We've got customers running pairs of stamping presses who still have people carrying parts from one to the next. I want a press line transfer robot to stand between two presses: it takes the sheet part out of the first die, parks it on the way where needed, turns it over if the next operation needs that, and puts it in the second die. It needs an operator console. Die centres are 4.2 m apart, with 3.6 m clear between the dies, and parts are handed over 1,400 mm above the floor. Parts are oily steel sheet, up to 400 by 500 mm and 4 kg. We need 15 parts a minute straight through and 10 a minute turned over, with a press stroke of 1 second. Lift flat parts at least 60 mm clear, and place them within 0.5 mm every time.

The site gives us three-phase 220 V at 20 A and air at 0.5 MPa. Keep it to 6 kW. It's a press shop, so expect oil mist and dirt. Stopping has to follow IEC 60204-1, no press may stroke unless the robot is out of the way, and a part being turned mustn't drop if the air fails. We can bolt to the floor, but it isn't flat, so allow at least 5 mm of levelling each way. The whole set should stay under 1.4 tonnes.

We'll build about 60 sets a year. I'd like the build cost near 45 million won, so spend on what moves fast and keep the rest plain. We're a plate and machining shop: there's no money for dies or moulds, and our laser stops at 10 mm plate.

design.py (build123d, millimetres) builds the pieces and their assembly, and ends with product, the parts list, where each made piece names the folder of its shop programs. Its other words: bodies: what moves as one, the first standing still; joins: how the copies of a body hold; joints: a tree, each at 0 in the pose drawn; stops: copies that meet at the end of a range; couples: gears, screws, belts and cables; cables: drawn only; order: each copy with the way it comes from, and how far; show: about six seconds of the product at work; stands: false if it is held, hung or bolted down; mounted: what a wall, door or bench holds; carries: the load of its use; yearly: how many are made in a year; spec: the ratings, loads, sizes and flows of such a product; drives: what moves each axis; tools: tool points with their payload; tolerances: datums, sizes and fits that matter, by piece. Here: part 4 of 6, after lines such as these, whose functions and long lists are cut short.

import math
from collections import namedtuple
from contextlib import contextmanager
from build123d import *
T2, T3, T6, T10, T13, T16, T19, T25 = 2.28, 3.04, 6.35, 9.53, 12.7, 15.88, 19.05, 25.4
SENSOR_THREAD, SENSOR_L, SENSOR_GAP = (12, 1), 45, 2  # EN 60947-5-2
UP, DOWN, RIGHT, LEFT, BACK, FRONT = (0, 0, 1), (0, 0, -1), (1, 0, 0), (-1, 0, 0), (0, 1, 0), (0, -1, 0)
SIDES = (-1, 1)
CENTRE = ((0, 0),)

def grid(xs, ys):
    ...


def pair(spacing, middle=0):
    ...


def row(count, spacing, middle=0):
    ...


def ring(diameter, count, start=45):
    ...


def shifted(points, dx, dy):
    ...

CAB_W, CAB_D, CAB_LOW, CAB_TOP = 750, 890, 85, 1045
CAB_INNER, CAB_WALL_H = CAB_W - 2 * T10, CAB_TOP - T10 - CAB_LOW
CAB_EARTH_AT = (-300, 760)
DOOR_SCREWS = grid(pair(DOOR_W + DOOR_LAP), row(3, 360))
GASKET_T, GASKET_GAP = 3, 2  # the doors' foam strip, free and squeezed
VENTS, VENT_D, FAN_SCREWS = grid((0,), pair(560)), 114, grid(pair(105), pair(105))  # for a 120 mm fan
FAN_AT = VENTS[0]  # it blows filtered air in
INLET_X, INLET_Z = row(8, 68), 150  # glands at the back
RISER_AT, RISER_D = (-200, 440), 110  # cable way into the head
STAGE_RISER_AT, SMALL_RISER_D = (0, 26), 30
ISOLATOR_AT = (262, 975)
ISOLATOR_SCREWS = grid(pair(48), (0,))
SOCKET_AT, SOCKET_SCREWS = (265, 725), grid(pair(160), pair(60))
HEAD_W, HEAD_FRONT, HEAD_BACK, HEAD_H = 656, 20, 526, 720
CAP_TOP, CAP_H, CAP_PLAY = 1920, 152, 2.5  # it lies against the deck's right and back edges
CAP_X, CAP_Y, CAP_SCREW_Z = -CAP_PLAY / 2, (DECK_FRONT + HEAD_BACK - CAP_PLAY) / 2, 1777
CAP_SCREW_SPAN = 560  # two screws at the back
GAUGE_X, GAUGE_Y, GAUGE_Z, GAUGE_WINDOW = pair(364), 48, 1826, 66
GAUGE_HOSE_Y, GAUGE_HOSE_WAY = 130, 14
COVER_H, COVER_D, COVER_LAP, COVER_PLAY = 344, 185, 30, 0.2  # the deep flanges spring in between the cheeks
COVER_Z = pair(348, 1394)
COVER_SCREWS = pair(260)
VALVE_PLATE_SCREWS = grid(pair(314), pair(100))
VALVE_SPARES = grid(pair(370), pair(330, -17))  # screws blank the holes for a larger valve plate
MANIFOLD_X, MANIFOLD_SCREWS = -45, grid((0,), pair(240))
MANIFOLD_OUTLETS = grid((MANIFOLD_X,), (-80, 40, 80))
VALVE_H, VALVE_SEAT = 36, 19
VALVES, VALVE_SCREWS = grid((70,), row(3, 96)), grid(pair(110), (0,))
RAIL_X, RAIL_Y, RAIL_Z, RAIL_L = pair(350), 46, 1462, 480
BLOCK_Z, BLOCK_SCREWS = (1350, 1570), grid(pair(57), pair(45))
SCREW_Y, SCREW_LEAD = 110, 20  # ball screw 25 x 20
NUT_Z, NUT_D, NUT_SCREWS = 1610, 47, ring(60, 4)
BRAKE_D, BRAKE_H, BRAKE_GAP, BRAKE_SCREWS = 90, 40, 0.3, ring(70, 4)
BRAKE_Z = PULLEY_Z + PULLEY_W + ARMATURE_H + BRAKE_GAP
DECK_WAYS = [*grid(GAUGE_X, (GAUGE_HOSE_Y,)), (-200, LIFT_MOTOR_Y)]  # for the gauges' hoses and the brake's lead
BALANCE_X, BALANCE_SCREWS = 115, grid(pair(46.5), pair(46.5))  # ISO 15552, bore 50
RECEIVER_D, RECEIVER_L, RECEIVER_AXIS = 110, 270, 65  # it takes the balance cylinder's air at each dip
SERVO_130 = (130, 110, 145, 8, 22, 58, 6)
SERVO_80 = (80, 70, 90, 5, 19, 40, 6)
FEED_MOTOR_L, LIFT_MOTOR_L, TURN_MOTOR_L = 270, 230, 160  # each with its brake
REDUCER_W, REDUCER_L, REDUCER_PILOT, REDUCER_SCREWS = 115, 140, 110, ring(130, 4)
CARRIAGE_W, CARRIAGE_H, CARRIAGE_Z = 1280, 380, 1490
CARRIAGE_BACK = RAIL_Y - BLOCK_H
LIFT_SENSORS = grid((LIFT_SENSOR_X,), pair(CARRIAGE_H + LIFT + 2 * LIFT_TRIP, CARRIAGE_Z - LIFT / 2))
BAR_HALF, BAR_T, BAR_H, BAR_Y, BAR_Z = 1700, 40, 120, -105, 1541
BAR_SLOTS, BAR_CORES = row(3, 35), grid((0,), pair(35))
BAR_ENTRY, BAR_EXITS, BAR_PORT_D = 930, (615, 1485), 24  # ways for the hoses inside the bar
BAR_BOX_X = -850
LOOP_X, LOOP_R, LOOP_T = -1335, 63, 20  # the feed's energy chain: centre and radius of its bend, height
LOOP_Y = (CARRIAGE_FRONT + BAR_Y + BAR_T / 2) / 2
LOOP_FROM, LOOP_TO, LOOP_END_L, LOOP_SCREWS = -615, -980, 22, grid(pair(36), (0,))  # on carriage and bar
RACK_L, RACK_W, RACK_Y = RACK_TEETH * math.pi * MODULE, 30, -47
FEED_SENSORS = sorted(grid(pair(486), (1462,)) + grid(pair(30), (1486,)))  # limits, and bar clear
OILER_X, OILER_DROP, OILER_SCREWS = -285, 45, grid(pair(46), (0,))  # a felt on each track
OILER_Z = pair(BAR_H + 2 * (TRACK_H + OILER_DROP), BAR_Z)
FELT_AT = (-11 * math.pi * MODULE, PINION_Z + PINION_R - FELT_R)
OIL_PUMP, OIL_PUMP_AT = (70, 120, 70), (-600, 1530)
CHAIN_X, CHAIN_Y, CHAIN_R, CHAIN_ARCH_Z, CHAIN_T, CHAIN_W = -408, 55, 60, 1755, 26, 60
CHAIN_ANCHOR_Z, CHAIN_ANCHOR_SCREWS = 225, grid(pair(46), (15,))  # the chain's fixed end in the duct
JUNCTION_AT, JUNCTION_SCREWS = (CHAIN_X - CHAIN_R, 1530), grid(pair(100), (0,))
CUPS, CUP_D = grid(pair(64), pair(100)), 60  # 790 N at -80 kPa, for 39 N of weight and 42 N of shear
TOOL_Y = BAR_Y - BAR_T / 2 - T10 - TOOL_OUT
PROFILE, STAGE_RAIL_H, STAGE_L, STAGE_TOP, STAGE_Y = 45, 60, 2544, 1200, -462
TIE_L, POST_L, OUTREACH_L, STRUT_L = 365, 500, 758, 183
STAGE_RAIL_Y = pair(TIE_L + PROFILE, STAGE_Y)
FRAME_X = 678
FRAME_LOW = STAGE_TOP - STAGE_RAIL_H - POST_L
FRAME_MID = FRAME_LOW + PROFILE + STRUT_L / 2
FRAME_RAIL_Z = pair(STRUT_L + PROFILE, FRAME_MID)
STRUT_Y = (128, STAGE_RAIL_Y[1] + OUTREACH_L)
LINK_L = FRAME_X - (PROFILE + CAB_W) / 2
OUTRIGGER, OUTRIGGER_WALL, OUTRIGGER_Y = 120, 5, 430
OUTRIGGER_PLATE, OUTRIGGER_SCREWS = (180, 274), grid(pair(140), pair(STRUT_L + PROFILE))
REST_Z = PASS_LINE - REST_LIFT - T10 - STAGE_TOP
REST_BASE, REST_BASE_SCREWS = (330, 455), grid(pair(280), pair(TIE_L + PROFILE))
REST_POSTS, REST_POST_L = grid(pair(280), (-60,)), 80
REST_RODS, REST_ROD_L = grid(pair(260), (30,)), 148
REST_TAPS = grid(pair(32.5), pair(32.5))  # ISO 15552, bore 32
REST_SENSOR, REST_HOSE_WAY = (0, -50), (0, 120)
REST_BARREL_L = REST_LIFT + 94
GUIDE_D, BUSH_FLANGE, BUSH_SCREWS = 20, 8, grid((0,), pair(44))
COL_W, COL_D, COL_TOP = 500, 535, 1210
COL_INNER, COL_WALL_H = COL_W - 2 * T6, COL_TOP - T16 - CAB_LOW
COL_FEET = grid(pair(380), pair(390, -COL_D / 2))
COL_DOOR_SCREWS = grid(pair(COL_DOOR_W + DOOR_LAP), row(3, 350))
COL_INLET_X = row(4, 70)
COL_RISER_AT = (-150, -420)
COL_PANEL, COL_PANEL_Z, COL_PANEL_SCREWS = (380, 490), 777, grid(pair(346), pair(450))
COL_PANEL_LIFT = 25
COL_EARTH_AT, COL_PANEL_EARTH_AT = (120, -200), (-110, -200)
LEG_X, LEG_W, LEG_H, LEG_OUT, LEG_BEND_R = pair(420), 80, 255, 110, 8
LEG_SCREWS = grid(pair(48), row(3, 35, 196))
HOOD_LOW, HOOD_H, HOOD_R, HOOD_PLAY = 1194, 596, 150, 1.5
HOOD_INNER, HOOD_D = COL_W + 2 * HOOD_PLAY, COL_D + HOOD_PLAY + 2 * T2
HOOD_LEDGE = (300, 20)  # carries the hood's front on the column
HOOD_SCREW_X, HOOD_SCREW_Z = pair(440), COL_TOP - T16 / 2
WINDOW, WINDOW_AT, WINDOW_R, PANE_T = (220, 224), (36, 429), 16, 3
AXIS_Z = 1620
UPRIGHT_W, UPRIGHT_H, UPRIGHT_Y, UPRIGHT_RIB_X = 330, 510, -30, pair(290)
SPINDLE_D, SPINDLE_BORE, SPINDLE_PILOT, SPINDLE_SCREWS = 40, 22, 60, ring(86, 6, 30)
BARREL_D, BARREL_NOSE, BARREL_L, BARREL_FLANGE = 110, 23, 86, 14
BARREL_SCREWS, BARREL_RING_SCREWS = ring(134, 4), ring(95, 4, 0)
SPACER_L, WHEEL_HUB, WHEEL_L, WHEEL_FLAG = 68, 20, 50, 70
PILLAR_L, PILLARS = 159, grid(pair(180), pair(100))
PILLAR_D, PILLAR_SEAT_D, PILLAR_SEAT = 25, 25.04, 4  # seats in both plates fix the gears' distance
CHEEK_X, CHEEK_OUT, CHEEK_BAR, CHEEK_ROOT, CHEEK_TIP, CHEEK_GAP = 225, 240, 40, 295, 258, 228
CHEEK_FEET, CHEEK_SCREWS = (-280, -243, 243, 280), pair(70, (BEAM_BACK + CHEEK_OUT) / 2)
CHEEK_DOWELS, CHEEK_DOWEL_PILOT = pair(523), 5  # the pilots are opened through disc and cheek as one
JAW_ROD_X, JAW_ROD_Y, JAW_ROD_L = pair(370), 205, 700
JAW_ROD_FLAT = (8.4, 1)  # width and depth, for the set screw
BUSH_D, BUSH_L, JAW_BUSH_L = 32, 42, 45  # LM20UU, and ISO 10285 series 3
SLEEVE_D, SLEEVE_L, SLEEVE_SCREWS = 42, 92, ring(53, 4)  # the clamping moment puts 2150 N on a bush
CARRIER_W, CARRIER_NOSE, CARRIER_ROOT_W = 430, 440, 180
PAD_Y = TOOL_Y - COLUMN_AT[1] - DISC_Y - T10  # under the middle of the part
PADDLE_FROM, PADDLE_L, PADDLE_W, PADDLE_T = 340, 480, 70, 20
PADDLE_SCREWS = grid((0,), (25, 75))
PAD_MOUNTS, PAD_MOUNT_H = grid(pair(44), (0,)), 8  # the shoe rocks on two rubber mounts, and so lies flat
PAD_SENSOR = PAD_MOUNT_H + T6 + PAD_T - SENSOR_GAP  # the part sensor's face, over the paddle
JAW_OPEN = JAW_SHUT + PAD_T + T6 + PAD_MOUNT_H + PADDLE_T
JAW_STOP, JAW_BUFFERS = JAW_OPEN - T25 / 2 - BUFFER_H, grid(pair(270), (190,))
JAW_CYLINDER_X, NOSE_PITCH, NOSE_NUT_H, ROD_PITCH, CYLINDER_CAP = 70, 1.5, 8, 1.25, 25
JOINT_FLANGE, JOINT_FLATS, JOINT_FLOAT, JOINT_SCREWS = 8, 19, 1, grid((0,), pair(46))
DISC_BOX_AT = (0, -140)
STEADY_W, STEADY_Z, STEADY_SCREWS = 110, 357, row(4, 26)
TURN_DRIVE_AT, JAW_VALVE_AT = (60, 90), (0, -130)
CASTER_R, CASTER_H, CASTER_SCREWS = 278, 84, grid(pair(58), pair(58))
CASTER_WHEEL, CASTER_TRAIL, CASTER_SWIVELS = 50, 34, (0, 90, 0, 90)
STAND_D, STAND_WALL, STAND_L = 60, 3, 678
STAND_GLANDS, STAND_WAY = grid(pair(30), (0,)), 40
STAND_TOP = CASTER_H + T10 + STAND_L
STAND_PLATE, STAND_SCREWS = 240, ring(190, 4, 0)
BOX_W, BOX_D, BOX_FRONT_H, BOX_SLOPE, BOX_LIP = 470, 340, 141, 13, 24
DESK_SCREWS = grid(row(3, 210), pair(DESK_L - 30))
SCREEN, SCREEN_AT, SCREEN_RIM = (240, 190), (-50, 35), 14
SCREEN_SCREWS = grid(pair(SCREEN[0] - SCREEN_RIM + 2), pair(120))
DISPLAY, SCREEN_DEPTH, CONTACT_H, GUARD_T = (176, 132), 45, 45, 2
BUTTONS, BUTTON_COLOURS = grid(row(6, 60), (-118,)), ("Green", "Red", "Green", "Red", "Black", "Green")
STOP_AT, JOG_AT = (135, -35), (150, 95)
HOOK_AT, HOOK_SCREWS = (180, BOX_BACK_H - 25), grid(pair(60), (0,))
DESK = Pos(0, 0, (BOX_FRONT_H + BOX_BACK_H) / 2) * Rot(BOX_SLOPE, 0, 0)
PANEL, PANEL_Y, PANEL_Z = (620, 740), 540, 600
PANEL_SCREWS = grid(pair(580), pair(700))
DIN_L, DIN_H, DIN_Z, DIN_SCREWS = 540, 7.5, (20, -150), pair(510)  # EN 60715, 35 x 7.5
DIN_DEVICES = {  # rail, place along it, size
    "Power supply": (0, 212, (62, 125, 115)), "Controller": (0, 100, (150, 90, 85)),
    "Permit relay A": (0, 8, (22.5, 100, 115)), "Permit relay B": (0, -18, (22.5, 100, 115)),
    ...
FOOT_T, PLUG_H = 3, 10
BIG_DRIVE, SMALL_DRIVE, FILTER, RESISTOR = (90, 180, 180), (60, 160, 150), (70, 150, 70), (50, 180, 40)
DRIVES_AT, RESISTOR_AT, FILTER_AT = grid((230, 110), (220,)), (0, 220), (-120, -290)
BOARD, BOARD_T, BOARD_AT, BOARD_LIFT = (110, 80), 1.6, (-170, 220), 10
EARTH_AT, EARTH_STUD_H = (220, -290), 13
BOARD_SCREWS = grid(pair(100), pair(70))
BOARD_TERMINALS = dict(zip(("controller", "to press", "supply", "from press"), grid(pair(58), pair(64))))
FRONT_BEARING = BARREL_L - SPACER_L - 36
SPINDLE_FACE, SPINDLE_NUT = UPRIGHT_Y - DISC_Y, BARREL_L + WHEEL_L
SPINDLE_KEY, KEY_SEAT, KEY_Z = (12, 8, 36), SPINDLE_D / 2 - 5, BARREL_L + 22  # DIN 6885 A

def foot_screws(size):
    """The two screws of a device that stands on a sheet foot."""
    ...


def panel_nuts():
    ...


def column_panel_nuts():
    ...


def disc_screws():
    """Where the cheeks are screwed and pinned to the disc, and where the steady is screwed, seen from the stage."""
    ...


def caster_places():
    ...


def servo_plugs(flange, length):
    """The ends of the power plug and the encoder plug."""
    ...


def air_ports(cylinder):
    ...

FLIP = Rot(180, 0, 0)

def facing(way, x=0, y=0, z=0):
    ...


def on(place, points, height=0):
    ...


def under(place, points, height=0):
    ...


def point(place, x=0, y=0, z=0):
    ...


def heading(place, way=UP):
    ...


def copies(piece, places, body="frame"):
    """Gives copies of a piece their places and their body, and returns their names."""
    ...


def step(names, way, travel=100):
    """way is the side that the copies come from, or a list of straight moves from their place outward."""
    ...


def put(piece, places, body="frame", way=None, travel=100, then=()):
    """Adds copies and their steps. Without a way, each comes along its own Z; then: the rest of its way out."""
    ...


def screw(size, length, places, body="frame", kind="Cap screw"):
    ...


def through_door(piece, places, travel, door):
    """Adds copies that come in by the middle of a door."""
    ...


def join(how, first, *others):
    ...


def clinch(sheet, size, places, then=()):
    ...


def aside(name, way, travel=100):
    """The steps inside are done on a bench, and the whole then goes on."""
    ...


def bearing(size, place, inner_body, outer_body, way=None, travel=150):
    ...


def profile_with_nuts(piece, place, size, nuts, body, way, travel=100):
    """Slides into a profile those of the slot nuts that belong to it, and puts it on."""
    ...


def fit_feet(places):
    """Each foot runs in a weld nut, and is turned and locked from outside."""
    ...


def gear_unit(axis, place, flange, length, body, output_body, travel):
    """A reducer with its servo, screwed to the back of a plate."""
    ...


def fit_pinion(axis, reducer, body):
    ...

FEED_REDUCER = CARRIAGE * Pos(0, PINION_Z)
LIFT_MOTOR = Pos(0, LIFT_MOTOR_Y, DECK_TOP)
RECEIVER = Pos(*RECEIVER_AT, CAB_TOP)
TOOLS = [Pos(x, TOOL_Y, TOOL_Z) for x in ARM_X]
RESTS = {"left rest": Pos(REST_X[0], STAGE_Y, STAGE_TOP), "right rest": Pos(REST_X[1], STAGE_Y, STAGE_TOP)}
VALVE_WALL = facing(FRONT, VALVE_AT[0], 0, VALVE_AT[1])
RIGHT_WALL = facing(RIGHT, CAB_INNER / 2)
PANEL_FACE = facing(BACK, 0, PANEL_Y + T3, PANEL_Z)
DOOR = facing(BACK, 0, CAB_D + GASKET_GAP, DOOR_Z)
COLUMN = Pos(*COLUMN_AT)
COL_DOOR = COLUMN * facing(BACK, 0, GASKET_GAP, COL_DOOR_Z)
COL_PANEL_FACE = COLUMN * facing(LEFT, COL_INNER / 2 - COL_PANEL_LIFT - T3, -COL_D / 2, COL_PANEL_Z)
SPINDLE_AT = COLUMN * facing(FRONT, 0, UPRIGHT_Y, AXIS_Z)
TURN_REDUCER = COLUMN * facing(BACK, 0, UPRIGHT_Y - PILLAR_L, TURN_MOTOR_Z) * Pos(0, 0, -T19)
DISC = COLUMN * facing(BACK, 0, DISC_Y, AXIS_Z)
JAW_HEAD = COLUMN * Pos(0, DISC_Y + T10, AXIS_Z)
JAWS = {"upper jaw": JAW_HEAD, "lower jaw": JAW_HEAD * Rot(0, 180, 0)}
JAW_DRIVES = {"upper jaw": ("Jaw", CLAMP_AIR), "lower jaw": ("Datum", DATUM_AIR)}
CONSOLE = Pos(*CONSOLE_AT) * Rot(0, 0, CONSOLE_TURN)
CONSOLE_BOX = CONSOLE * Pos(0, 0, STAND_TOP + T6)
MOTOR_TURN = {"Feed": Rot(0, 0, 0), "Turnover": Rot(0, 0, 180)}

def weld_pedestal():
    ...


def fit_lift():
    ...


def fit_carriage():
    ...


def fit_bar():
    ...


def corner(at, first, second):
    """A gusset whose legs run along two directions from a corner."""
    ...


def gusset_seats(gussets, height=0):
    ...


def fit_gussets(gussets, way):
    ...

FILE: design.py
def fit_stage():
    half, (front, rear), (low, high) = PROFILE / 2, STAGE_RAIL_Y, FRAME_RAIL_Z
    rail_z, end_x = STAGE_TOP - STAGE_RAIL_H / 2, STAGE_L / 2 - half
    knees = [corner((hand * (FRAME_X + half), y, FRAME_LOW + POST_L), (hand, 0, 0), DOWN) for hand in SIDES
             for y in STAGE_RAIL_Y]
    open_ends = {"Frame post": FLIP, "Frame outreach": Pos(0, 0, OUTREACH_L)}
    for hand, outward, inward in zip(SIDES, (LEFT, RIGHT), (RIGHT, LEFT)):
        x, posts = hand * FRAME_X, (front, rear, *STRUT_Y)
        bays = [(a, b, z, way) for a, b in zip(posts, posts[1:]) for z, way in ((low + half, UP), (high - half, DOWN))]
        gussets = [corner((x, y, z), along, way) for a, b, z, way in [*bays, (front, rear, high + half, UP)]
                   for y, along in ((a + half, BACK), (b - half, FRONT))]
        flange = facing(inward, x - hand * half, OUTRIGGER_Y, FRAME_MID)
        braces = [[corner((end, STRUT_Y[0] + half, z), along, BACK)
                   for end, along in ((hand * CAB_W / 2, outward), (x - hand * half, inward))] for z in FRAME_RAIL_Z]
        nuts = {"Slot nut M8": gusset_seats(sum(braces, gussets + knees)) + on(flange, OUTRIGGER_SCREWS)}
        members = [("Frame post", facing(UP, x, rear, FRAME_LOW), POST_L)]
        members += [("Frame outreach", facing(BACK, x, rear + half, z), OUTREACH_L) for z in FRAME_RAIL_Z]
        members += [("Frame strut", facing(UP, x, y, low + half), STRUT_L) for y in STRUT_Y]
        members += [("Frame tie", facing(BACK, x, front + half, z), TIE_L) for z in FRAME_RAIL_Z]
        members += [("Frame post", facing(UP, x, front, FRAME_LOW), POST_L)]
        with aside(f"stage frame {hand:+}", outward):
            for piece, place, length in members:
                member = profile_with_nuts(piece, place, (PROFILE, PROFILE, length), nuts, "frame", outward)
                if piece in open_ends:
                    join("press", member, *put("Frame cap", place * open_ends[piece]))
            fit_gussets(gussets, outward)
        screw(8, 20, on(flange, OUTRIGGER_SCREWS, T10))
        for z, brace, way in zip(FRAME_RAIL_Z, braces, (DOWN, UP)):
            profile_with_nuts("Frame link", facing(outward, hand * CAB_W / 2, STRUT_Y[0], z),
                              (PROFILE, PROFILE, LINK_L), nuts, "frame", way)
            fit_gussets(brace, way)
    corners = [corner((hand * (end_x - half), y, rail_z), (-hand, 0, 0), way)
               for hand in SIDES for y, way in ((front + half, BACK), (rear - half, FRONT))]
    nuts = {"Slot nut M8": gusset_seats(knees + corners) + [at for rest in RESTS.values()
                                                            for at in on(rest, REST_BASE_SCREWS)]}
    for y in STAGE_RAIL_Y:
        profile_with_nuts("Stage rail", facing(RIGHT, -STAGE_L / 2, y, rail_z), (PROFILE, STAGE_RAIL_H, STAGE_L), nuts,
                          "frame", UP)
    fit_gussets(knees, FRONT)
    for hand in SIDES:
        profile_with_nuts("Stage end", facing(BACK, hand * end_x, front + half, rail_z), (PROFILE, STAGE_RAIL_H, TIE_L),
                          nuts, "frame", UP)
    fit_gussets(corners, UP)
    for k, y in enumerate(STAGE_RAIL_Y, 1):
        join("press", f"Stage rail-{k}",
             *put("Rail cap", [facing(way, hand * STAGE_L / 2, y, rail_z) for hand, way in zip(SIDES, (LEFT, RIGHT))]))


def fit_rests():
    for body, rest in RESTS.items():
        deck, table = rest * Pos(0, 0, T10 + REST_POST_L), rest * Pos(0, 0, REST_Z)
        with aside(body, UP, 50):
            put("Rest base", rest)
            step(copies("Rest barrel", on(rest, CENTRE, T10)) + copies("Rest piston", table, body), UP)
            screw(6, 20, under(rest, REST_TAPS))
            put("Rest post", on(rest, REST_POSTS, T10))
            put("Rest deck", deck)
            screw(8, 20, under(rest, REST_POSTS) + on(deck, REST_POSTS, T10))
            for bush in on(deck, REST_RODS, T10):
                put("Ball bush", bush, travel=50)
                screw(5, 16, on(bush, BUSH_SCREWS, BUSH_FLANGE))
            put("Rest rod", on(table, REST_RODS, -REST_ROD_L), body, travel=160)
            put("Rest plate", table, body)
            screw(8, 25, on(table, REST_RODS, T10), body, "Flat screw")
            screw(6, 20, on(table, CENTRE, T10), body, "Flat screw")
            put("Sensor", on(table, [REST_SENSOR], T10 - 0.5), body)
            put("Locknut M12", under(table, [REST_SENSOR]), body, travel=SENSOR_L, then=[(0, -200, 0)])
        screw(8, 20, on(rest, REST_BASE_SCREWS, T10))


def fit_device(piece, place, size, travel=400):
    put(piece, place, travel=travel)
    screw(5, 10, on(place, foot_screws(size), FOOT_T))


def fit_door(name, place, screws, fan_at=None):
    with aside(f"{name.lower()} door", BACK):
        door, = put(f"{name} door", place)
        join("glue", door, *put(f"{name} gasket", place * Pos(0, 0, -GASKET_GAP), way=FRONT))  # self-adhesive
        for at in VENTS:
            vent = place * Pos(*at)
            length, behind = (50, 38) if at == fan_at else (12, 0)
            put("Vent filter", on(vent, CENTRE, T2))
            if behind:
                put("Fan", vent * FLIP)
            screw(4, length, on(vent, FAN_SCREWS, T2 + FOOT_T))
            put("Nut M4", under(vent, FAN_SCREWS, -behind))
    screw(5, 12, on(place, screws, T2), kind="Button screw")


def fit_controls():
    isolator, socket = RIGHT_WALL * Pos(*ISOLATOR_AT), RIGHT_WALL * Pos(*SOCKET_AT, T10)
    put("Isolator", isolator, way=LEFT, travel=300, then=[(0, 0, -150), (0, CAB_D, 0)])
    screw(5, 20, on(isolator, ISOLATOR_SCREWS, T10))
    put("Isolator knob", on(isolator, CENTRE, T10))
    with aside("electrical panel", BACK, 400):
        clinch(*put("Electrical panel", PANEL_FACE * Pos(0, 0, -T3)), 5, under(PANEL_FACE, panel_nuts(), -T3))
        rails = put("DIN rail", on(PANEL_FACE, grid((0,), DIN_Z)))
        screw(5, 8, on(PANEL_FACE, grid(DIN_SCREWS, DIN_Z), 1))
        for piece, (rail, x, size) in DIN_DEVICES.items():
            join("snap", *put(piece, PANEL_FACE * Pos(x, DIN_Z[rail])), rails[rail])
        for piece, place in zip(("Feed drive", "Servo drive"), on(PANEL_FACE, DRIVES_AT)):
            fit_device(piece, place, BIG_DRIVE)
        fit_device("Braking resistor", PANEL_FACE * Pos(*RESISTOR_AT), RESISTOR)
        fit_device("Line filter", PANEL_FACE * Pos(*FILTER_AT) * Rot(0, 0, 90), FILTER)
        board = PANEL_FACE * Pos(*BOARD_AT, BOARD_LIFT)
        put("Board standoff", on(board, BOARD_SCREWS, -BOARD_LIFT))
        put("Interlock board", board)
        screw(3, 8, on(board, BOARD_SCREWS, BOARD_T))
        put("Earth stud", on(PANEL_FACE, [EARTH_AT]))
    screw(5, 12, on(PANEL_FACE, PANEL_SCREWS))
    put("Press socket", socket)
    screw(5, 16, on(socket, SOCKET_SCREWS, 6))
    put("Valve plate", VALVE_WALL)
    screw(5, 12, on(VALVE_WALL, VALVE_PLATE_SCREWS, T6))
    screw(5, 8, on(VALVE_WALL, VALVE_SPARES), kind="Button screw")
    manifold, valves = VALVE_WALL * Pos(MANIFOLD_X, 0, T6), on(VALVE_WALL, VALVES, T6)
    put("Manifold", manifold)
    put("Valve", valves)
    screw(5, 25, on(manifold, MANIFOLD_SCREWS, VALVE_SEAT) + [at for valve in valves
                                                              for at in on(valve, VALVE_SCREWS, VALVE_SEAT)])
    inlets = [facing(BACK, x, CAB_D, INLET_Z) for x in INLET_X]
    put("Gland", inlets[1:])
    put("Gauge", on(facing(FRONT, y=GAUGE_Y), grid(GAUGE_X, (GAUGE_Z,)), T6))
    fit_door("Cabinet", DOOR, DOOR_SCREWS, FAN_AT)
    put("Filter regulator", inlets[0])
    for z in COVER_Z:
        heads = [facing(way, hand * HEAD_W / 2, HEAD_BACK - COVER_LAP / 2, z + dz)
                 for hand, way in zip(SIDES, (LEFT, RIGHT)) for dz in COVER_SCREWS]
        with aside(f"rear cover at {z:g}", BACK):
            cover, = put("Rear cover", facing(FRONT, 0, HEAD_BACK - COVER_LAP + COVER_D, z))
            clinch(cover, 5, [at * FLIP * Pos(0, 0, T10 + COVER_PLAY / 2 + T2) for at in heads], [(0, -100, 0)])
        screw(5, 16, heads, kind="Button screw")
    put("Cap", facing(DOWN, CAP_X, CAP_Y, CAP_TOP), way=UP, travel=200)
    heads = [facing(BACK, x, HEAD_BACK + T2, CAP_SCREW_Z) for x in pair(CAP_SCREW_SPAN, CAP_X)]
    screw(5, 10, [*heads, facing(RIGHT, HEAD_W / 2 + T2, CAP_Y, CAP_SCREW_Z)], kind="Button screw")


def weld_column():
    with aside("column", UP, 150):
        floor, = put("Column floor", COLUMN * Pos(0, 0, CAB_LOW))
        join("weld", floor, *put("Weld nut M20", on(COLUMN, COL_FEET, CAB_LOW + T10)))
        front, = put("Column front", COLUMN * facing(FRONT, 0, T10 - COL_D, CAB_LOW))
        back, = put("Column back", COLUMN * facing(BACK, 0, -T10, CAB_LOW))
        walls = put("Column left", COLUMN * facing(LEFT, -COL_INNER / 2, -COL_D / 2, CAB_LOW))
        walls += put("Column right", COLUMN * facing(RIGHT, COL_INNER / 2, -COL_D / 2, CAB_LOW))
        top, = put("Column top", COLUMN * Pos(0, 0, COL_TOP - T16))
        upright, = put("Upright", COLUMN * facing(BACK, 0, UPRIGHT_Y, COL_TOP), way=UP)
        ribs = put("Upright rib", [COLUMN * facing(LEFT, x + T10 / 2, UPRIGHT_Y, COL_TOP) for x in UPRIGHT_RIB_X],
                   way=FRONT, travel=550)
        for wall in walls:
            join("weld", wall, floor, front, back, top)  # MAG, ground flush
        join("weld", top, upright, *ribs)
        join("weld", upright, *ribs)
        fit_feet(on(COLUMN, COL_FEET))
    through_door("Earth stud", on(COLUMN, [COL_EARTH_AT], CAB_LOW + T10), 40, COL_DOOR)
    join("press", top, *put(f"Grommet {RISER_D}", on(COLUMN, [COL_RISER_AT], COL_TOP)))
    for k, (x, turn) in enumerate(grid(LEG_X, (0, 180)), 1):
        leg = COLUMN * Pos(0, -COL_D / 2) * Rot(0, 0, turn) * Pos(x, -COL_D / 2)
        with aside(f"leg {k}", heading(leg, FRONT)):
            join("weld", *put("Column leg", leg),
                 *put("Leg rib", leg * facing(LEFT, T6 / 2, -T6, T6), way=heading(leg, FRONT), travel=120))
        put("Washer M10", on(leg * facing(FRONT), LEG_SCREWS, T6))
        screw(10, 20, on(leg * facing(FRONT), LEG_SCREWS, T6 + 2))
    with aside("column panel", [(-130, 0, 0), (0, 600, 0)]):
        sheet, = put("Column panel", COL_PANEL_FACE * Pos(0, 0, -T3))
        clinch(sheet, 5, under(COL_PANEL_FACE, column_panel_nuts(), -T3))
        put("Panel standoff", under(COL_PANEL_FACE, COL_PANEL_SCREWS, -T3))
        screw(5, 12, on(COL_PANEL_FACE, COL_PANEL_SCREWS))
        fit_device("Turnover drive", COL_PANEL_FACE * Pos(*TURN_DRIVE_AT), SMALL_DRIVE)
        put("Earth stud", on(COL_PANEL_FACE, [COL_PANEL_EARTH_AT]))
        put("Valve", on(COL_PANEL_FACE, [JAW_VALVE_AT]))
        screw(5, 25, on(COL_PANEL_FACE, shifted(VALVE_SCREWS, *JAW_VALVE_AT), VALVE_SEAT))
    screw(5, 16, under(COL_PANEL_FACE, COL_PANEL_SCREWS, -T3 - COL_PANEL_LIFT - T6), kind="Button screw")
    put("Gland", [COLUMN * facing(BACK, x, 0, INLET_Z) for x in COL_INLET_X])
    fit_door("Column", COL_DOOR, COL_DOOR_SCREWS)


def fit_turnover():
    wheel = SPINDLE_AT * Pos(0, 0, BARREL_L)
    with aside("spindle", FRONT, 200):  # under a press, with the spindle standing on its flange
        spindle, = put("Spindle", SPINDLE_AT, "disc")
        put("Spindle housing", SPINDLE_AT, travel=200)
        first = bearing(6208, SPINDLE_AT * Pos(0, 0, FRONT_BEARING), "disc", "frame", travel=200)
        put("Inner spacer", SPINDLE_AT * Pos(0, 0, FRONT_BEARING + 18), "disc", travel=200)
        put("Outer spacer", SPINDLE_AT * Pos(0, 0, FRONT_BEARING + 18), travel=200)
        second = bearing(6208, SPINDLE_AT * Pos(0, 0, BARREL_L - 18), "disc", "frame")
        join("press", spindle, first[0], second[0])
        put("Spindle ring", wheel)
        screw(5, 16, on(wheel, BARREL_RING_SCREWS, T6))
    screw(8, 30, on(SPINDLE_AT, BARREL_SCREWS, BARREL_FLANGE))
    put("Key", SPINDLE_AT * facing(RIGHT, KEY_SEAT, 0, KEY_Z), "disc", [(8, 0, 0), (0, -100, 0)])
    put("Gear wheel", wheel, "disc")
    put("Spindle nut", on(wheel, CENTRE, WHEEL_L), "disc")
    screw(8, 16, on(wheel, [(WHEEL_FLAG, 0)], WHEEL_L), "disc")  # its head is the flag for the swing sensors
    with aside("turnover gear", FRONT, 400):
        put("Gear plate", TURN_REDUCER)
        gear_unit("Turnover", TURN_REDUCER, SERVO_80, TURN_MOTOR_L, "frame", "turnover pinion", 100)
        fit_pinion("Turnover", TURN_REDUCER, "turnover pinion")
        put("Pillar", on(TURN_REDUCER, PILLARS, T19 - PILLAR_SEAT))
        screw(8, 30, under(TURN_REDUCER, PILLARS))
        put("Sensor", under(wheel, grid(pair(2 * WHEEL_FLAG), (0,)), WHEEL_L + 10), way=FRONT)
        put("Locknut M12", on(SPINDLE_AT, grid(pair(2 * WHEEL_FLAG), (0,)), PILLAR_L + T19))
    screw(8, 30, on(TURN_REDUCER, PILLARS, PILLAR_L + 2 * T19))
    hood = COLUMN * Pos(0, T2 - HOOD_D / 2, HOOD_LOW)
    with aside("hood", UP, 600):
        wrap, = put("Hood wrap", hood)
        back, = put("Hood back", hood * facing(BACK, y=HOOD_D / 2 - T2))
        walls = [hood * facing(way, hand * HOOD_INNER / 2) for hand, way in zip(SIDES, (LEFT, RIGHT))]
        sheets = put("Hood left", walls[0]) + put("Hood right", walls[1])
        join("weld", wrap, back, *sheets)  # TIG corner seams, ground flush
        join("weld", back, *sheets)
        ledge = hood * Pos(0, T2 + (HOOD_LEDGE[1] - HOOD_D) / 2, COL_TOP - HOOD_LOW)
        join("weld", wrap, *put("Hood ledge", ledge, way=DOWN))
        for hand, wall, sheet in zip(SIDES, walls, sheets):
            join("glue", sheet, *put("Window pane", under(wall, [(hand * WINDOW_AT[0], WINDOW_AT[1])]),
                                     way=[(-50 * hand, 0, 0), (0, 0, -600)]))
    rear = hood * facing(BACK, y=HOOD_D / 2)
    screw(5, 10, on(rear, grid(HOOD_SCREW_X, (HOOD_SCREW_Z - HOOD_LOW,))), kind="Button screw")


def jaw_barrel(jaw):
    """A jaw's cylinder stands on the far side of the beam, and pulls."""
    return JAWS[jaw] * Pos(-JAW_CYLINDER_X, JAW_DRIVES[jaw][1].y, -T25 / 2 - NOSE_NUT_H) * FLIP


def jaw_valves(jaw):
    cylinder = JAW_DRIVES[jaw][1]
    return [jaw_barrel(jaw) * facing(BACK, 0, cylinder.outside / 2, z) for z in air_ports(cylinder)]


def jaw_switches(jaw):
    """Over the piston, with the jaw open and with it shut."""
    return [jaw_barrel(jaw) * Pos(0, 0, CYLINDER_CAP + 12 + travel) for travel in (0, JAW_STOP)]


def fit_jaw_cylinder(jaw):
    (kind, cylinder), barrel = JAW_DRIVES[jaw], jaw_barrel(jaw)
    with aside(f"{jaw} cylinder", heading(barrel), 350):
        tube, = copies(f"{kind} barrel", barrel, "disc")
        rod_end = under(barrel, CENTRE, -cylinder.rod_out - cylinder.stroke)
        step([tube, *copies(f"{kind} piston", rod_end, jaw)], heading(barrel))
        put(f"Nose nut M{cylinder.nose}", barrel * FLIP, "disc", travel=350)
    join("clamp", tube, *put(f"{kind} switch", jaw_switches(jaw), "disc", travel=350))
    put("Check valve", jaw_valves(jaw), "disc")
    seat = JAWS[jaw] * Pos(-JAW_CYLINDER_X, cylinder.y, JAW_OPEN - cylinder.thread / 2)
    put(f"Rod nut M{cylinder.thread}", seat, jaw)


def fit_jaw(jaw):
    """The piston rod is turned into the carrier's floating joint, and locked by its nut."""
    (kind, cylinder), carrier = JAW_DRIVES[jaw], JAWS[jaw] * Pos(0, 0, JAW_OPEN)
    joint = carrier * Pos(-JAW_CYLINDER_X, cylinder.y, T19) * Rot(0, 0, 90)
    paddle, pad = carrier * Pos(0, PADDLE_FROM, -PADDLE_T), carrier * Pos(0, PAD_Y, -PADDLE_T) * FLIP
    with aside(jaw, heading(carrier), 150):
        put("Jaw carrier", carrier, jaw)
        put(f"{kind} joint", joint, jaw)
        screw(5, 20, on(joint, JOINT_SCREWS, JOINT_FLANGE), jaw)
        for at in on(carrier, grid(JAW_ROD_X, (JAW_ROD_Y,))):
            sleeve, = put("Bush sleeve", at, jaw)
            bushes = put("Jaw bush", under(at, CENTRE, JAW_BUSH_L) + on(at, CENTRE, SLEEVE_L - JAW_BUSH_L), jaw)
            join("glue", sleeve, *bushes)  # retaining compound
            screw(5, 20, on(at, SLEEVE_SCREWS, T19 + BUSH_FLANGE), jaw)
        put("Paddle", paddle, jaw, heading(pad))
        screw(6, 35, on(paddle, PADDLE_SCREWS, PADDLE_T + T19), jaw)
        with aside(f"{jaw} pad", heading(pad)):
            shoe, = put("Pad shoe", on(pad, CENTRE, PAD_MOUNT_H), jaw)
            put("Pad mount", on(pad, PAD_MOUNTS), jaw, heading(carrier))
            join("glue", shoe, *put("Paddle pad", on(pad, CENTRE, PAD_MOUNT_H + T6), jaw))
        put("Nut M6", under(pad, PAD_MOUNTS, -PADDLE_T), jaw)
        put("Sensor", on(pad, CENTRE, PAD_SENSOR), jaw, heading(carrier))
        put("Locknut M12", under(pad, CENTRE, -PADDLE_T), jaw)


def fit_jaws():
    to_cheeks, _, to_steady = disc_screws()
    with aside("jaw head", BACK, 20):
        put("Jaw beam", JAW_HEAD * Pos(0, 0, -T25 / 2), "disc")
        put("Jaw rod", on(JAW_HEAD, grid(JAW_ROD_X, (JAW_ROD_Y,)), -JAW_ROD_L / 2), "disc", travel=380)
        screw(8, 25, [JAW_HEAD * facing(BACK, x, CHEEK_OUT - JAW_ROD_FLAT[1]) for x in JAW_ROD_X], "disc", "Set screw")
        put("Buffer", under(JAW_HEAD, JAW_BUFFERS, -T25 / 2), "disc")
        for jaw in JAWS:
            fit_jaw_cylinder(jaw)
        for jaw in JAWS:
            fit_jaw(jaw)
        # Before the pins go in, the disc is screwed on, reamed together with the cheeks, marked and lifted off again.
        # The cheeks stay tight on the beam from then on.
        for head in JAWS.values():
            place = head * facing(RIGHT, CHEEK_X)
            cheek, = put("Cheek", place, "disc")
            screw(8, 25, on(place, grid(CHEEK_SCREWS, (0,)), T13), "disc")
            dowels = on(place * facing(LEFT), grid(CHEEK_DOWELS, (T13 / 2,)), -12)
            join("press", cheek, *put("Dowel 6x20", dowels, "disc"))
        with aside("disc", FRONT):
            put("Disc", DISC, "disc")
            put("Junction box", on(DISC, [DISC_BOX_AT], T10), "disc")
            screw(5, 16, on(DISC, shifted(JUNCTION_SCREWS, *DISC_BOX_AT), T10 + 6), "disc")
        screw(6, 20, under(DISC, to_cheeks), "disc", "Flat screw")
        put("Steady", JAW_HEAD * Pos(JAW_CYLINDER_X, 0, STEADY_Z - T13 / 2), "disc")
        screw(6, 20, under(DISC, to_steady), "disc")
    screw(8, 25, on(DISC, SPINDLE_SCREWS, T10), "disc")


def build_console():
    base, desk = CONSOLE * Pos(0, 0, CASTER_H), CONSOLE_BOX * DESK
    star, = put("Console base", base)
    post, = put("Console post", base * Pos(0, 0, T10))
    plate, = put("Console plate", CONSOLE * Pos(0, 0, STAND_TOP))
    join("weld", post, star, plate)  # MAG fillets
    for at in caster_places():
        arm = CONSOLE * at * Pos(STAND_D / 2 - CASTER_R, 0)
        for piece, seat, place in (("Foot rib", star, Pos(0, 0, CASTER_H + T10)),
                                   ("Head rib", plate, Pos(0, 0, STAND_TOP) * FLIP)):
            join("weld", *put(piece, arm * place * facing(FRONT, y=T6 / 2), way=heading(arm, RIGHT), travel=350), post,
                 seat)
    for at, swivel in zip(caster_places(), CASTER_SWIVELS):
        caster = base * at * Rot(0, 0, swivel)
        unit = copies("Caster frame", caster) + copies("Caster dial", caster * Pos(20, 0, -48))
        step(unit + copies("Caster wheel", caster * facing(FRONT, -CASTER_TRAIL, 13, CASTER_WHEEL / 2 - CASTER_H)),
             DOWN)
        for x, y in CASTER_SCREWS:
            outward = heading(caster, BACK if y > 0 else FRONT)
            put("Nut M6", under(caster, [(x, y)], -8), way=outward, travel=25, then=[(0, 0, -100)])
        screw(6, 25, on(caster, CASTER_SCREWS, T10), kind="Button screw")
    put("Gland", under(base * Rot(0, 0, 90), [(y, x) for x, y in STAND_GLANDS]))
    cleat = CONSOLE_BOX * facing(BACK, y=BOX_D / 2) * Pos(*HOOK_AT)
    with aside("console box", UP):
        tray, = put("Console tray", CONSOLE_BOX)
        for size, places in ((4, under(desk, DESK_SCREWS, -T2)), (5, under(cleat, HOOK_SCREWS, -T2))):
            clinch(tray, size, places, [tuple(heading(CONSOLE, (BOX_W, 0, 0)))])
        for x, way in ((-BOX_W / 2, LEFT), (BOX_W / 2 - T2, RIGHT)):
            join("weld", tray, *put("Console side", CONSOLE_BOX * facing(RIGHT, x), way=heading(CONSOLE, way)))  # TIG
        put("Cable cleat", cleat)
        put("Button screw M5x12", on(cleat, HOOK_SCREWS, 6))
    screw(5, 8, on(CONSOLE_BOX, STAND_SCREWS, T2), kind="Button screw")
    join("press", tray, *put(f"Grommet {STAND_WAY}", on(CONSOLE_BOX, CENTRE, T2)))
    with aside("console desk", heading(desk)):
        put("Console desk", desk)
        screen = desk * Pos(*SCREEN_AT, T2)
        step(copies("Screen case", screen) + copies("Screen glass", screen), heading(desk))
        screw(4, 8, under(screen, SCREEN_SCREWS, -T2), kind="Button screw")
        for colour, at in zip(BUTTON_COLOURS, BUTTONS):
            put(f"{colour} button", on(desk, [at], T2))
        put("Stop guard", on(desk, [STOP_AT], T2))
        put("Stop button", on(desk, [STOP_AT], T2 + GUARD_T))
        put("Jog dial", on(desk, [JOG_AT], T2))
        put("Contact block", under(desk, [*BUTTONS, STOP_AT, JOG_AT]))
    screw(4, 8, on(desk, DESK_SCREWS, T2), kind="Button screw")


weld_pedestal()
fit_lift()
fit_carriage()
fit_bar()
fit_controls()
fit_stage()
fit_rests()
weld_column()
fit_turnover()
fit_jaws()
build_console()


# ---- Cables and hoses --------------------------------------------------------------------------
# Push-in fittings, tees, cable ties and wiring ducts are left out
POWER, MOTOR_LEAD = (10, "black rubber"), (10, "#e07818 rubber")
FEED_LEAD = (12, MOTOR_LEAD[1])  # 4 x 2.5 mm2 and the brake's pair, for continuous flexing
SIGNAL, THIN_LEAD = (7, "grey rubber"), (3.5, "black rubber")
EARTH, MAIN_AIR, AIR = (5, "green rubber"), (8, "black rubber"), (6, "black rubber")
LINK = (10, "#cfcfd2 rubber")  # on the floor: armoured with steel braid, which is earthed at both ends
VACUUM, OIL, BALANCE_AIR = (3.5, "white rubber"), (4, "white rubber"), (12, "black rubber")
CABLES = []


def course(body, corners, radius):
    """Points and directions along straight runs, with the corners between them rounded."""
    path = [Vector(corner) for corner in corners]
    ways = [(b - a).normalized() for a, b in zip(path, path[1:])]
    stations = [(path[0], ways[0])]
    for corner, arrive, leave in zip(path[1:], ways, ways[1:]):
        back = radius * math.tan(math.radians(arrive.get_angle(leave)) / 2)
        stations += [(corner - arrive * back, arrive), (corner + leave * back, leave)]
    stations.append((path[-1], ways[-1]))
    return [[body, [round(v, 1) for v in at], [round(v, 3) for v in way]] for at, way in stations]


def cable(kind, *corners, body="frame", via=(), then=None):
    """then: the second body, and the corners on it, of a cable that crosses a joint; via: its way between the two."""
    d, finish = kind
    through = [*course(body, corners, 3.6 * d), *via, *(course(*then, 3.6 * d) if then else [])]
    CABLES.append({"d": d, "finish": finish, "through": through})


def terminal(device, edge, offset=0):
    """A terminal on the upper (1) or lower (-1) edge of a device on a DIN rail."""
    rail, x, (width, height, depth) = DIN_DEVICES[device]
    return (x + offset, DIN_Z[rail] + edge * 0.4 * height, 0.7 * depth)


def plug(at, size, column, level):
    """A drive's power (1) or signal (-1) plug, on the level -1, 0 or 1."""
    return (at[0] + column * size[0] / 4, at[1] + 50 * level, size[2] + PLUG_H)


def stub(port, layer, face=PANEL_FACE):
    """From a port on a panel straight out to a layer."""
    return [point(face, *port), point(face, *port[:2], layer)]


def jumper(kind, start, end, layer, face=PANEL_FACE):
    cable(kind, *stub(start, layer, face), *stub(end, layer, face)[::-1])


def over_panel(port, layer, x, y, z=992):
    """From a port, over the panel's top edge, to a place under the cabinet's top."""
    start = stub(port, layer)
    return [*start, (*start[1][:2], z), (x, y, z)]


def riser(k):
    return shifted(ring(RISER_D - 45, 8, 0), *RISER_AT)[k]


def valve_port(at, depth, offset=0):
    return stub((at[0] + offset, at[1], T6), -depth, VALVE_WALL)


def wire_panel():
    feed, lift = DRIVES_AT
    filter_in, filter_out = [(x, FILTER_AT[1], FILTER[2]) for x in pair(110, FILTER_AT[0])]
    board = {name: (*shifted([at], *BOARD_AT)[0], BOARD_LIFT + BOARD_T) for name, at in BOARD_TERMINALS.items()}
    wall, (switch_y, switch_z) = CAB_INNER / 2 - 28, ISOLATOR_AT
    inlet = (INLET_X[-1], CAB_D + 26, INLET_Z)
    cable(POWER, inlet, (inlet[0], switch_y, INLET_Z), (wall, switch_y + 20, 400), (wall, switch_y + 20, switch_z - 32))
    cable(EARTH, (inlet[0], CAB_D - 14, INLET_Z), (inlet[0], 700, INLET_Z + 20),
          *stub((*EARTH_AT, EARTH_STUD_H), 60)[::-1])
    cable(EARTH, *stub((*CAB_EARTH_AT, CAB_LOW + T10 + EARTH_STUD_H), 250, Pos()),
          *stub((*EARTH_AT, EARTH_STUD_H), 50)[::-1])
    cable(POWER, (wall, switch_y + 32, switch_z), (wall, 380, switch_z), (wall, 450, 540), (wall, PANEL_Y + 140, 540),
          *stub(terminal("Breaker", 1), 137)[::-1])
    jumper(POWER, terminal("Breaker", -1), filter_in, 115)
    jumper(POWER, filter_out, terminal("Contactor A", -1), 115)
    jumper(POWER, (filter_out[0], filter_out[1] + 20, FILTER[2]), terminal("Supply breaker", -1), 127)
    jumper(SIGNAL, terminal("Supply breaker", 1), terminal("Power supply", -1), 175)
    jumper(POWER, terminal("Contactor A", 1), terminal("Contactor B", -1), 135)
    for k, branch in enumerate(("Turnover", "Lift", "Feed")):
        jumper(POWER, terminal("Contactor B", 1, 6 * k), terminal(f"{branch} breaker", -1), 115 + 12 * k)
    for branch, drive in zip(("Feed", "Lift"), DRIVES_AT):
        jumper(POWER, terminal(f"{branch} breaker", 1), plug(drive, BIG_DRIVE, 1, -1), 232)
    jumper(SIGNAL, plug(feed, BIG_DRIVE, 1, 0), plug(lift, BIG_DRIVE, 1, 0), 250)
    jumper(SIGNAL, plug(lift, BIG_DRIVE, 1, -0.2), (RESISTOR_AT[0], RESISTOR_AT[1] - 40, RESISTOR[2]), 236)
    jumper(SIGNAL, terminal("Power supply", 1), terminal("Terminal block", 1, 45), 150)
    jumper(SIGNAL, terminal("Terminal block", -1, 45), terminal("Controller", -1, -58), 135)
    jumper(SIGNAL, terminal("Terminal block", -1, 19), terminal("Safety relay", -1, -26), 125)  # 24 V, bar clear
    jumper(SIGNAL, terminal("Safety relay", -1, 26), terminal("Controller", -1, -45), 145)  # stop, permit asked
    for k, name in enumerate("AB"):  # each a coil pair and a read-back pair
        jumper(THIN_LEAD, terminal("Safety relay", -1, 13 * k), terminal(f"Contactor {name}", 1, -13), 110 + 13 * k)
        jumper(THIN_LEAD, terminal("Safety relay", 1, 26 - 6 * k), terminal(f"Permit relay {name}", 1, -5), 100 + 5 * k)
        jumper(THIN_LEAD, board["to press"], terminal(f"Permit relay {name}", 1, 5), 140 + 5 * k)
    for k, drive in enumerate(DRIVES_AT):
        jumper(THIN_LEAD, terminal("Safety relay", 1, 13 * k), plug(drive, BIG_DRIVE, -1, 0), 208 + 5 * k)
        jumper(THIN_LEAD, terminal("Terminal block", 1, 32 - 13 * k), plug(drive, BIG_DRIVE, -1, 0.2), 218 + 5 * k)
        jumper(SIGNAL, terminal("Controller", 1, 58 - 26 * k), plug(drive, BIG_DRIVE, -1, -1), 221)
    jumper(SIGNAL, terminal("Controller", 1, -58), board["controller"], 130)
    jumper(THIN_LEAD, terminal("Safety relay", 1, -26), board["supply"], 100)
    to_socket = (board["from press"], terminal("Safety relay", 1, -13), terminal("Permit relay A", 1),
                 terminal("Permit relay B", 1))
    for port, (dy, dz), layer in zip(to_socket, ring(18, 4), row(4, 8, 165)):
        y, z, start = SOCKET_AT[0] + dy, SOCKET_AT[1] + dz, stub(port, layer + 60)
        cable(SIGNAL, *start, (wall, start[1][1], 690 + dz), (wall - 5, PANEL_Y - 50, z), (wall - 60, y, z),
              (CAB_W / 2, y, z))
    fan = point(DOOR, FAN_AT[0] - 60, FAN_AT[1], -20)
    cable(THIN_LEAD, *stub(terminal("Terminal block", -1, -45), 240), (fan[0] + 80, *fan[1:]), fan)
    outputs = [terminal("Safety relay", 1, -20), *[terminal("Controller", 1, x) for x in (-70, -64, -52)]]
    for k, (output, at) in enumerate(zip(outputs, [(MANIFOLD_X, 0), *VALVES])):  # the dump valve first
        end = valve_port(at, 120 + 10 * k, 9)
        cable(THIN_LEAD, *over_panel(output, 100, *end[1][:2], 980), *end[::-1])
    cable(MAIN_AIR, (INLET_X[0], CAB_D - 14, INLET_Z), (INLET_X[0], 60, INLET_Z),
          *valve_port((MANIFOLD_X, -6), 60)[::-1])
    for outlet, supply in zip(MANIFOLD_OUTLETS, shifted(VALVES, 0, 9)):
        cable(MAIN_AIR, *valve_port(outlet, 40), *valve_port(supply, 40)[::-1])

def wire_head():
    feed, lift = DRIVES_AT
    feed_motor = FEED_REDUCER * Pos(0, 0, -REDUCER_L)
    for k, (kind, feed_kind, column, tied) in enumerate(((MOTOR_LEAD, FEED_LEAD, 1, 0), (SIGNAL, SIGNAL, -1, 60))):
        x, y, z = point(LIFT_MOTOR, *servo_plugs(SERVO_130, LIFT_MOTOR_L)[k])
        cable(kind, *over_panel(plug(lift, BIG_DRIVE, column, 1), 232, *riser(k)), (*riser(k), CAB_TOP + 100),
              (x - 70, y, z), (x, y, z))
        x, y, z = point(feed_motor, *servo_plugs(SERVO_130, FEED_MOTOR_L)[k])
        cable(feed_kind, *over_panel(plug(feed, BIG_DRIVE, column, 1), 238, *riser(4 - k)),
              (*riser(4 - k), CAB_TOP + tied), then=("carriage", [(x - 50, y, z), (x, y, z)]))
    for k, (x, z) in enumerate(LIFT_SENSORS):
        way = riser(2 + 3 * k)
        cable(THIN_LEAD, *over_panel(terminal("Controller", 1, 6 + 13 * k), 262, *way, 1012), (*way, CAB_TOP + 60),
              (x - 40, 400, CAB_TOP + 90), (x - 40, 120, CAB_TOP + 90), (x, 120, z),
              (x, CARRIAGE_BACK + SENSOR_GAP + SENSOR_L, z))
    gauges = [[(x, GAUGE_HOSE_Y, GAUGE_Z), (x, GAUGE_Y - T6 + 14, GAUGE_Z)] for x in GAUGE_X]
    low = CAB_TOP + 30
    outlet, inlet = [[point(RECEIVER, 0, hand * (RECEIVER_L / 2 + out), RECEIVER_AXIS) for out in (30, 0)]
                     for hand in SIDES]
    for k, end in ((6, [(GAUGE_X[0], GAUGE_HOSE_Y, low), *gauges[0]]), (7, [(0, *inlet[0][1:]), *inlet])):
        cable(AIR, *valve_port((MANIFOLD_X, 6), 200, 7 * k - 48), (*riser(k), 960), (*riser(k), end[0][2]), *end)
    cable(BALANCE_AIR, (BALANCE_X, SCREW_Y + 32, low), (BALANCE_X, SCREW_Y + 60, low), *outlet)
    cable(AIR, (BALANCE_X + 32, GAUGE_HOSE_Y, low), (GAUGE_X[1], GAUGE_HOSE_Y, low), *gauges[1])
    x, y, z = point(LIFT_MOTOR, *servo_plugs(SERVO_130, LIFT_MOTOR_L)[0])
    way, level = DECK_WAYS[-1], BRAKE_Z + BRAKE_H / 2
    cable(THIN_LEAD, (x + 12, y, z + 18), (x + 12, y, z + 60), (*way, z + 60), (*way, level),
          (way[0], SCREW_Y, level), (-BRAKE_D / 2, SCREW_Y, level))


def feed_loop(y):
    """Along the feed's energy chain, from its bracket on the carriage round the bend to that on the bar."""
    stations = [["carriage", [LOOP_FROM - LOOP_END_L / 2, y, BAR_Z + 2 * LOOP_R], LEFT]]
    for angle in range(0, 181, 30):
        link = Pos(LOOP_X, y, BAR_Z + LOOP_R) * Rot(0, -angle, 0)
        stations.append(["bar", point(link, z=LOOP_R), heading(link, LEFT)])
    return [*stations, ["bar", [LOOP_TO - LOOP_END_L / 2, y, BAR_Z], RIGHT]]


def wire_carriage_and_bar():
    (box_x, box_z), up_x = JUNCTION_AT, CHAIN_X + CHAIN_R
    over, upper_run, box_level = CARRIAGE_Z + CARRIAGE_H / 2 + 10, BAR_Z + 2 * LOOP_R, BAR_Z + BAR_SLOTS[2]
    CABLES.append({"d": LOOP_T, "finish": "black plastic", "through": feed_loop(LOOP_Y)})
    for kind, dy in ((MAIN_AIR, -5), (SIGNAL, 5)):
        y, loop_y = CHAIN_Y + dy, LOOP_Y + dy
        start = ([*valve_port(VALVES[2], 90, -4), (up_x, y, 900)] if kind is MAIN_AIR
                 else over_panel(terminal("Terminal block", 1, 6), 110, up_x, y))
        arch = [(CHAIN_X + x, y, CHAIN_ARCH_Z + z) for x, z in ring(2 * CHAIN_R + 2, 12, 15)[:6]]
        cable(kind, *start, (up_x, y, CAB_TOP + CHAIN_ANCHOR_Z),
              then=("carriage", [(up_x, y, CHAIN_ARCH_Z - 30), *arch, (box_x, y, box_z + 25)]))
        cable(kind, (box_x + 42, y, box_z), (box_x + 90, y, box_z), (box_x + 70 + dy, CARRIAGE_BACK + 7, over - 80),
              (box_x + 70 + dy, CARRIAGE_BACK + 7, over + 8), (box_x + 40, loop_y, over + 4),
              (box_x - 80, loop_y, upper_run), (LOOP_FROM, loop_y, upper_run), body="carriage", via=feed_loop(loop_y),
              then=("bar", [(LOOP_TO, loop_y, BAR_Z), (LOOP_TO + 25, loop_y, BAR_Z),
                            (LOOP_TO + 70, loop_y, box_level), (BAR_BOX_X - 42, loop_y, box_level)]))
    tail, flat = RACK_Y + RACK_W / 2 + SENSOR_GAP + SENSOR_L, CARRIAGE_BACK + 2.5
    for (x, z), lane, end in zip(FEED_SENSORS, (1448, 1472, 1472, 1476), row(4, 16, box_x)):
        cable(THIN_LEAD, (x, tail, z), (x, tail + 18, z), (x - 55, flat, lane), (up_x - 30, flat, lane),
              (end, 40, lane), (end, 40, box_z - 25), body="carriage")
    for tool, exit_x, level in zip(TOOLS, sorted(hand * x for hand in SIDES for x in BAR_EXITS), (0, -5, 0, 5)):
        x, z, way = tool.position.X, BAR_Z + level, math.copysign(1, exit_x + BAR_ENTRY)
        for kind, lane in ((AIR, -2.2), (THIN_LEAD, 3)):
            enter, leave = -BAR_ENTRY - way * (2 - lane), exit_x + way * (2 - lane)
            ejector = point(tool, math.copysign(11, exit_x - x), 2 * lane, T6 + 12)
            cable(kind, (BAR_BOX_X - 42, -50 + lane, z + 22), (enter, -50 + lane, z), (enter, BAR_Y + lane, z),
                  (leave, BAR_Y + lane, z),
                  (leave, BAR_Y - 60, z), (leave, BAR_Y - 150, BAR_Z - 55), (leave, TOOL_Y + 110, BAR_Z - 55),
                  (leave, *ejector[1:]), ejector, body="bar")
        for cup_x, cup_y in CUPS:
            cable(VACUUM, *stub((cup_x, cup_y, 12), 38, tool), point(tool, cup_x / 4, math.copysign(16, cup_y), 38),
                  body="bar")


def pipe_oil():
    """From the pump, along the carriage's back, to both tracks, the rack, the four rail blocks and the ball nut."""
    (x, z), (width, height, depth), flat = OIL_PUMP_AT, OIL_PUMP, CARRIAGE_BACK + 2.5
    cable(THIN_LEAD, (JUNCTION_AT[0] - 42, 40, z), (x + width / 2, 40, z), body="carriage")
    lane = BLOCK_Z[1] - 68
    ends = [[(to_x - 10, flat, lane), (to_x, flat + 18, to_z), (to_x, CARRIAGE_BACK - reach, to_z)]
            for to_x, to_z, reach in ((OILER_X, OILER_Z[0], T19), (OILER_X, OILER_Z[1], T19), (*FELT_AT, 0))]
    ends += [[(to_x, flat + 3, lane), (to_x, flat + 3, to_z)]
             for to_x, to_z in grid(pair(2 * RAIL_X[1] - 45), (BLOCK_Z[0] + 42, BLOCK_Z[1] - 42))]
    ends.append([(-55, flat, lane), (-55, flat, NUT_Z - 6), (-55, SCREW_Y, NUT_Z - 6), (-37, SCREW_Y, NUT_Z - 6)])
    for y, end in zip(row(len(ends), 6, CARRIAGE_BACK + depth / 2), ends):
        cable(OIL, (x + width / 2, y, lane), (x + width, y, lane), (CHAIN_X, flat, lane), *end, body="carriage")


def wire_stage():
    lane_y, lane_z = STAGE_RAIL_Y[1] - PROFILE, STAGE_TOP - 45
    for hand, (body, rest) in zip(SIDES, RESTS.items()):
        (x, y), sensor = point(rest, *REST_HOSE_WAY)[:2], point(rest, *REST_SENSOR)[:2]

        def out_to_rest(dx, dy, riser_dy=0):
            at = (STAGE_RISER_AT[0] + hand * dx, STAGE_RISER_AT[1] + riser_dy)
            return [(*at, 990), (*at, lane_z - 30), (at[0], lane_y + dy, lane_z - 30),
                    (hand * 150, lane_y + dy, lane_z), (x, y + dy, lane_z)]

        for port_z, dy, riser_dy in ((35, -13, 0), (REST_BARREL_L - 6, -6, -8)):  # to raise, and to lower
            outlet = (VALVES[1][0], VALVES[1][1] + riser_dy)
            cable(AIR, *valve_port(outlet, 70, 4 * hand - 3), *out_to_rest(4, dy, riser_dy),
                  (x, y + dy, STAGE_TOP + port_z), point(rest, 0, 24, port_z))
        cable(THIN_LEAD, *over_panel(terminal("Terminal block", 1, 7 * hand - 13), 100, 60, 300, 980),
              (hand * 10, 80, 950), *out_to_rest(10, 6), (*sensor, lane_z), (*sensor, lane_z + 20),
              then=(body, [(*sensor, STAGE_TOP + 60), (*sensor, STAGE_TOP + REST_Z + T10 - SENSOR_L - 0.5)]))


def across_floor(gland, x):
    """Out of a gland at the cabinet's back, and forward under the cabinet."""
    start = INLET_X[gland]
    return [(start, CAB_D - 80, INLET_Z), (start, CAB_D + 75, INLET_Z), (start, CAB_D + 75, 6), (x, 300, 6),
            (x, -1050, 6)]


def wire_column():
    drive = TURN_DRIVE_AT, SMALL_DRIVE
    sources = (stub(terminal("Turnover breaker", 1), 190), stub(terminal("Terminal block", -1), 205),
               stub(terminal("Safety relay", -1, -13), 205), valve_port(VALVES[0], 80, -4) + [(0, 300, INLET_Z)])
    ends = ((plug(*drive, 1, -1), 220), (plug(*drive, -1, -1), 220), (plug(*drive, -1, -0.8), 235),
            ((JAW_VALVE_AT[0], JAW_VALVE_AT[1] - 25, VALVE_H), 190))
    for k, (start, x, end) in enumerate(zip(sources, COL_INLET_X, ends)):  # power, 24 V and bus, torque off, air
        cable(LINK, *start, *across_floor(k + 1, 12 * k - 18), point(COLUMN, x, 110, INLET_Z),
              point(COLUMN, x, -120, INLET_Z), *stub(*end, COL_PANEL_FACE)[::-1])
    jumper(THIN_LEAD, plug(*drive, -1, -0.2), (JAW_VALVE_AT[0] + 30, JAW_VALVE_AT[1] - 25, VALVE_H), 180,
           COL_PANEL_FACE)
    earth = stub((*COL_EARTH_AT, CAB_LOW + T10 + EARTH_STUD_H), INLET_Z + 20, COLUMN)
    cable(EARTH, *[point(COLUMN, COL_INLET_X[0], y, INLET_Z) for y in (-14, -100)], *earth[::-1])
    cable(EARTH, *earth, *stub((*COL_PANEL_EARTH_AT, EARTH_STUD_H), 60, COL_PANEL_FACE)[::-1])
    ways = [[point(COLUMN, x, y, z) for z in (COL_TOP - 90, COL_TOP + 60)]
            for x, y in shifted(ring(RISER_D - 45, 8, 0), *COL_RISER_AT)]
    motor = TURN_REDUCER * Pos(0, 0, -REDUCER_L) * MOTOR_TURN["Turnover"]
    for kind, column, (x, y, z), way in zip((MOTOR_LEAD, SIGNAL), (1, -1), servo_plugs(SERVO_80, TURN_MOTOR_L),
                                            ways[4:6]):
        cable(kind, *stub(plug(*drive, column, 1), 260, COL_PANEL_FACE), *way, point(motor, x - 80, y, z),
              point(motor, x, y, z))
    for x, way in zip(pair(2 * WHEEL_FLAG), ways[6:]):
        tail = (x, 0, SPINDLE_NUT + 10 + SENSOR_L)
        cable(THIN_LEAD, *stub(plug(*drive, -1, 0.2 * (x > 0)), 280, COL_PANEL_FACE), *way, (*way[1][:2], AXIS_Z - 40),
              *stub(tail, 260, SPINDLE_AT)[::-1])
    feeds = [(AIR, (JAW_VALVE_AT[0] + x, JAW_VALVE_AT[1] + 20, VALVE_H)) for x in (-40, -20)]
    for (kind, port), way, (x, y) in zip([*feeds, (SIGNAL, plug(*drive, -1, 0.1))], ways, ring(9.5, 3, 90)):
        face = SPINDLE_FACE - T10
        cable(kind, *stub(port, 330, COL_PANEL_FACE), *way, (*way[1][:2], AXIS_Z + y), point(SPINDLE_AT, x, y, 320),
              point(SPINDLE_AT, x, y, 230),
              then=("disc", [point(SPINDLE_AT, x, y, face), point(SPINDLE_AT, x, y, face - 35 - y),
                             point(SPINDLE_AT, 4 * x, DISC_BOX_AT[1] + 25, face - 35 - y)]))


def wire_jaws():
    level = DISC_BOX_AT[1]
    for hand, (jaw, head) in zip(SIDES, JAWS.items()):
        skin = JAW_DRIVES[jaw][1].outside / 2
        ends = [(AIR, point(valve, z=36)) for valve in jaw_valves(jaw)]
        ends += [(THIN_LEAD, point(switch, y=skin + 9)) for switch in jaw_switches(jaw)]
        for (kind, end), out in zip(ends, (50, 40, 30, 20)):
            bend = point(JAW_HEAD, hand * JAW_CYLINDER_X, out, level)
            cable(kind, point(JAW_HEAD, hand * 42, out, level), bend, (*bend[:2], end[2]), end, body="disc")
        for x, valves in zip(SIDES, (jaw_valves(jaw), jaw_valves(jaw)[::-1])):  # each port pilots the other's valve
            source, pilot = [[point(valve, x * out, 0, z) for out in (9, 23)] for valve, z in zip(valves, (24, 14))]
            cable(THIN_LEAD, *source, *pilot[::-1], body="disc")
        tail = JAW_OPEN - PADDLE_T - PAD_SENSOR + SENSOR_L  # the part sensor's lead is coiled
        cable(THIN_LEAD, point(JAW_HEAD, 10 * hand, 60, level), point(JAW_HEAD, 10 * hand, 100, level),
              point(JAW_HEAD, 10 * hand, 100, level - 20 * hand), body="disc",
              then=(jaw, [point(head, -10, 100, JAW_OPEN), point(head, -10, 100, JAW_OPEN + T19 + 3),
                          point(head, -10, CARRIER_NOSE, JAW_OPEN + T19 + 3), point(head, 0, PAD_Y, tail + 14),
                          point(head, 0, PAD_Y, tail)]))
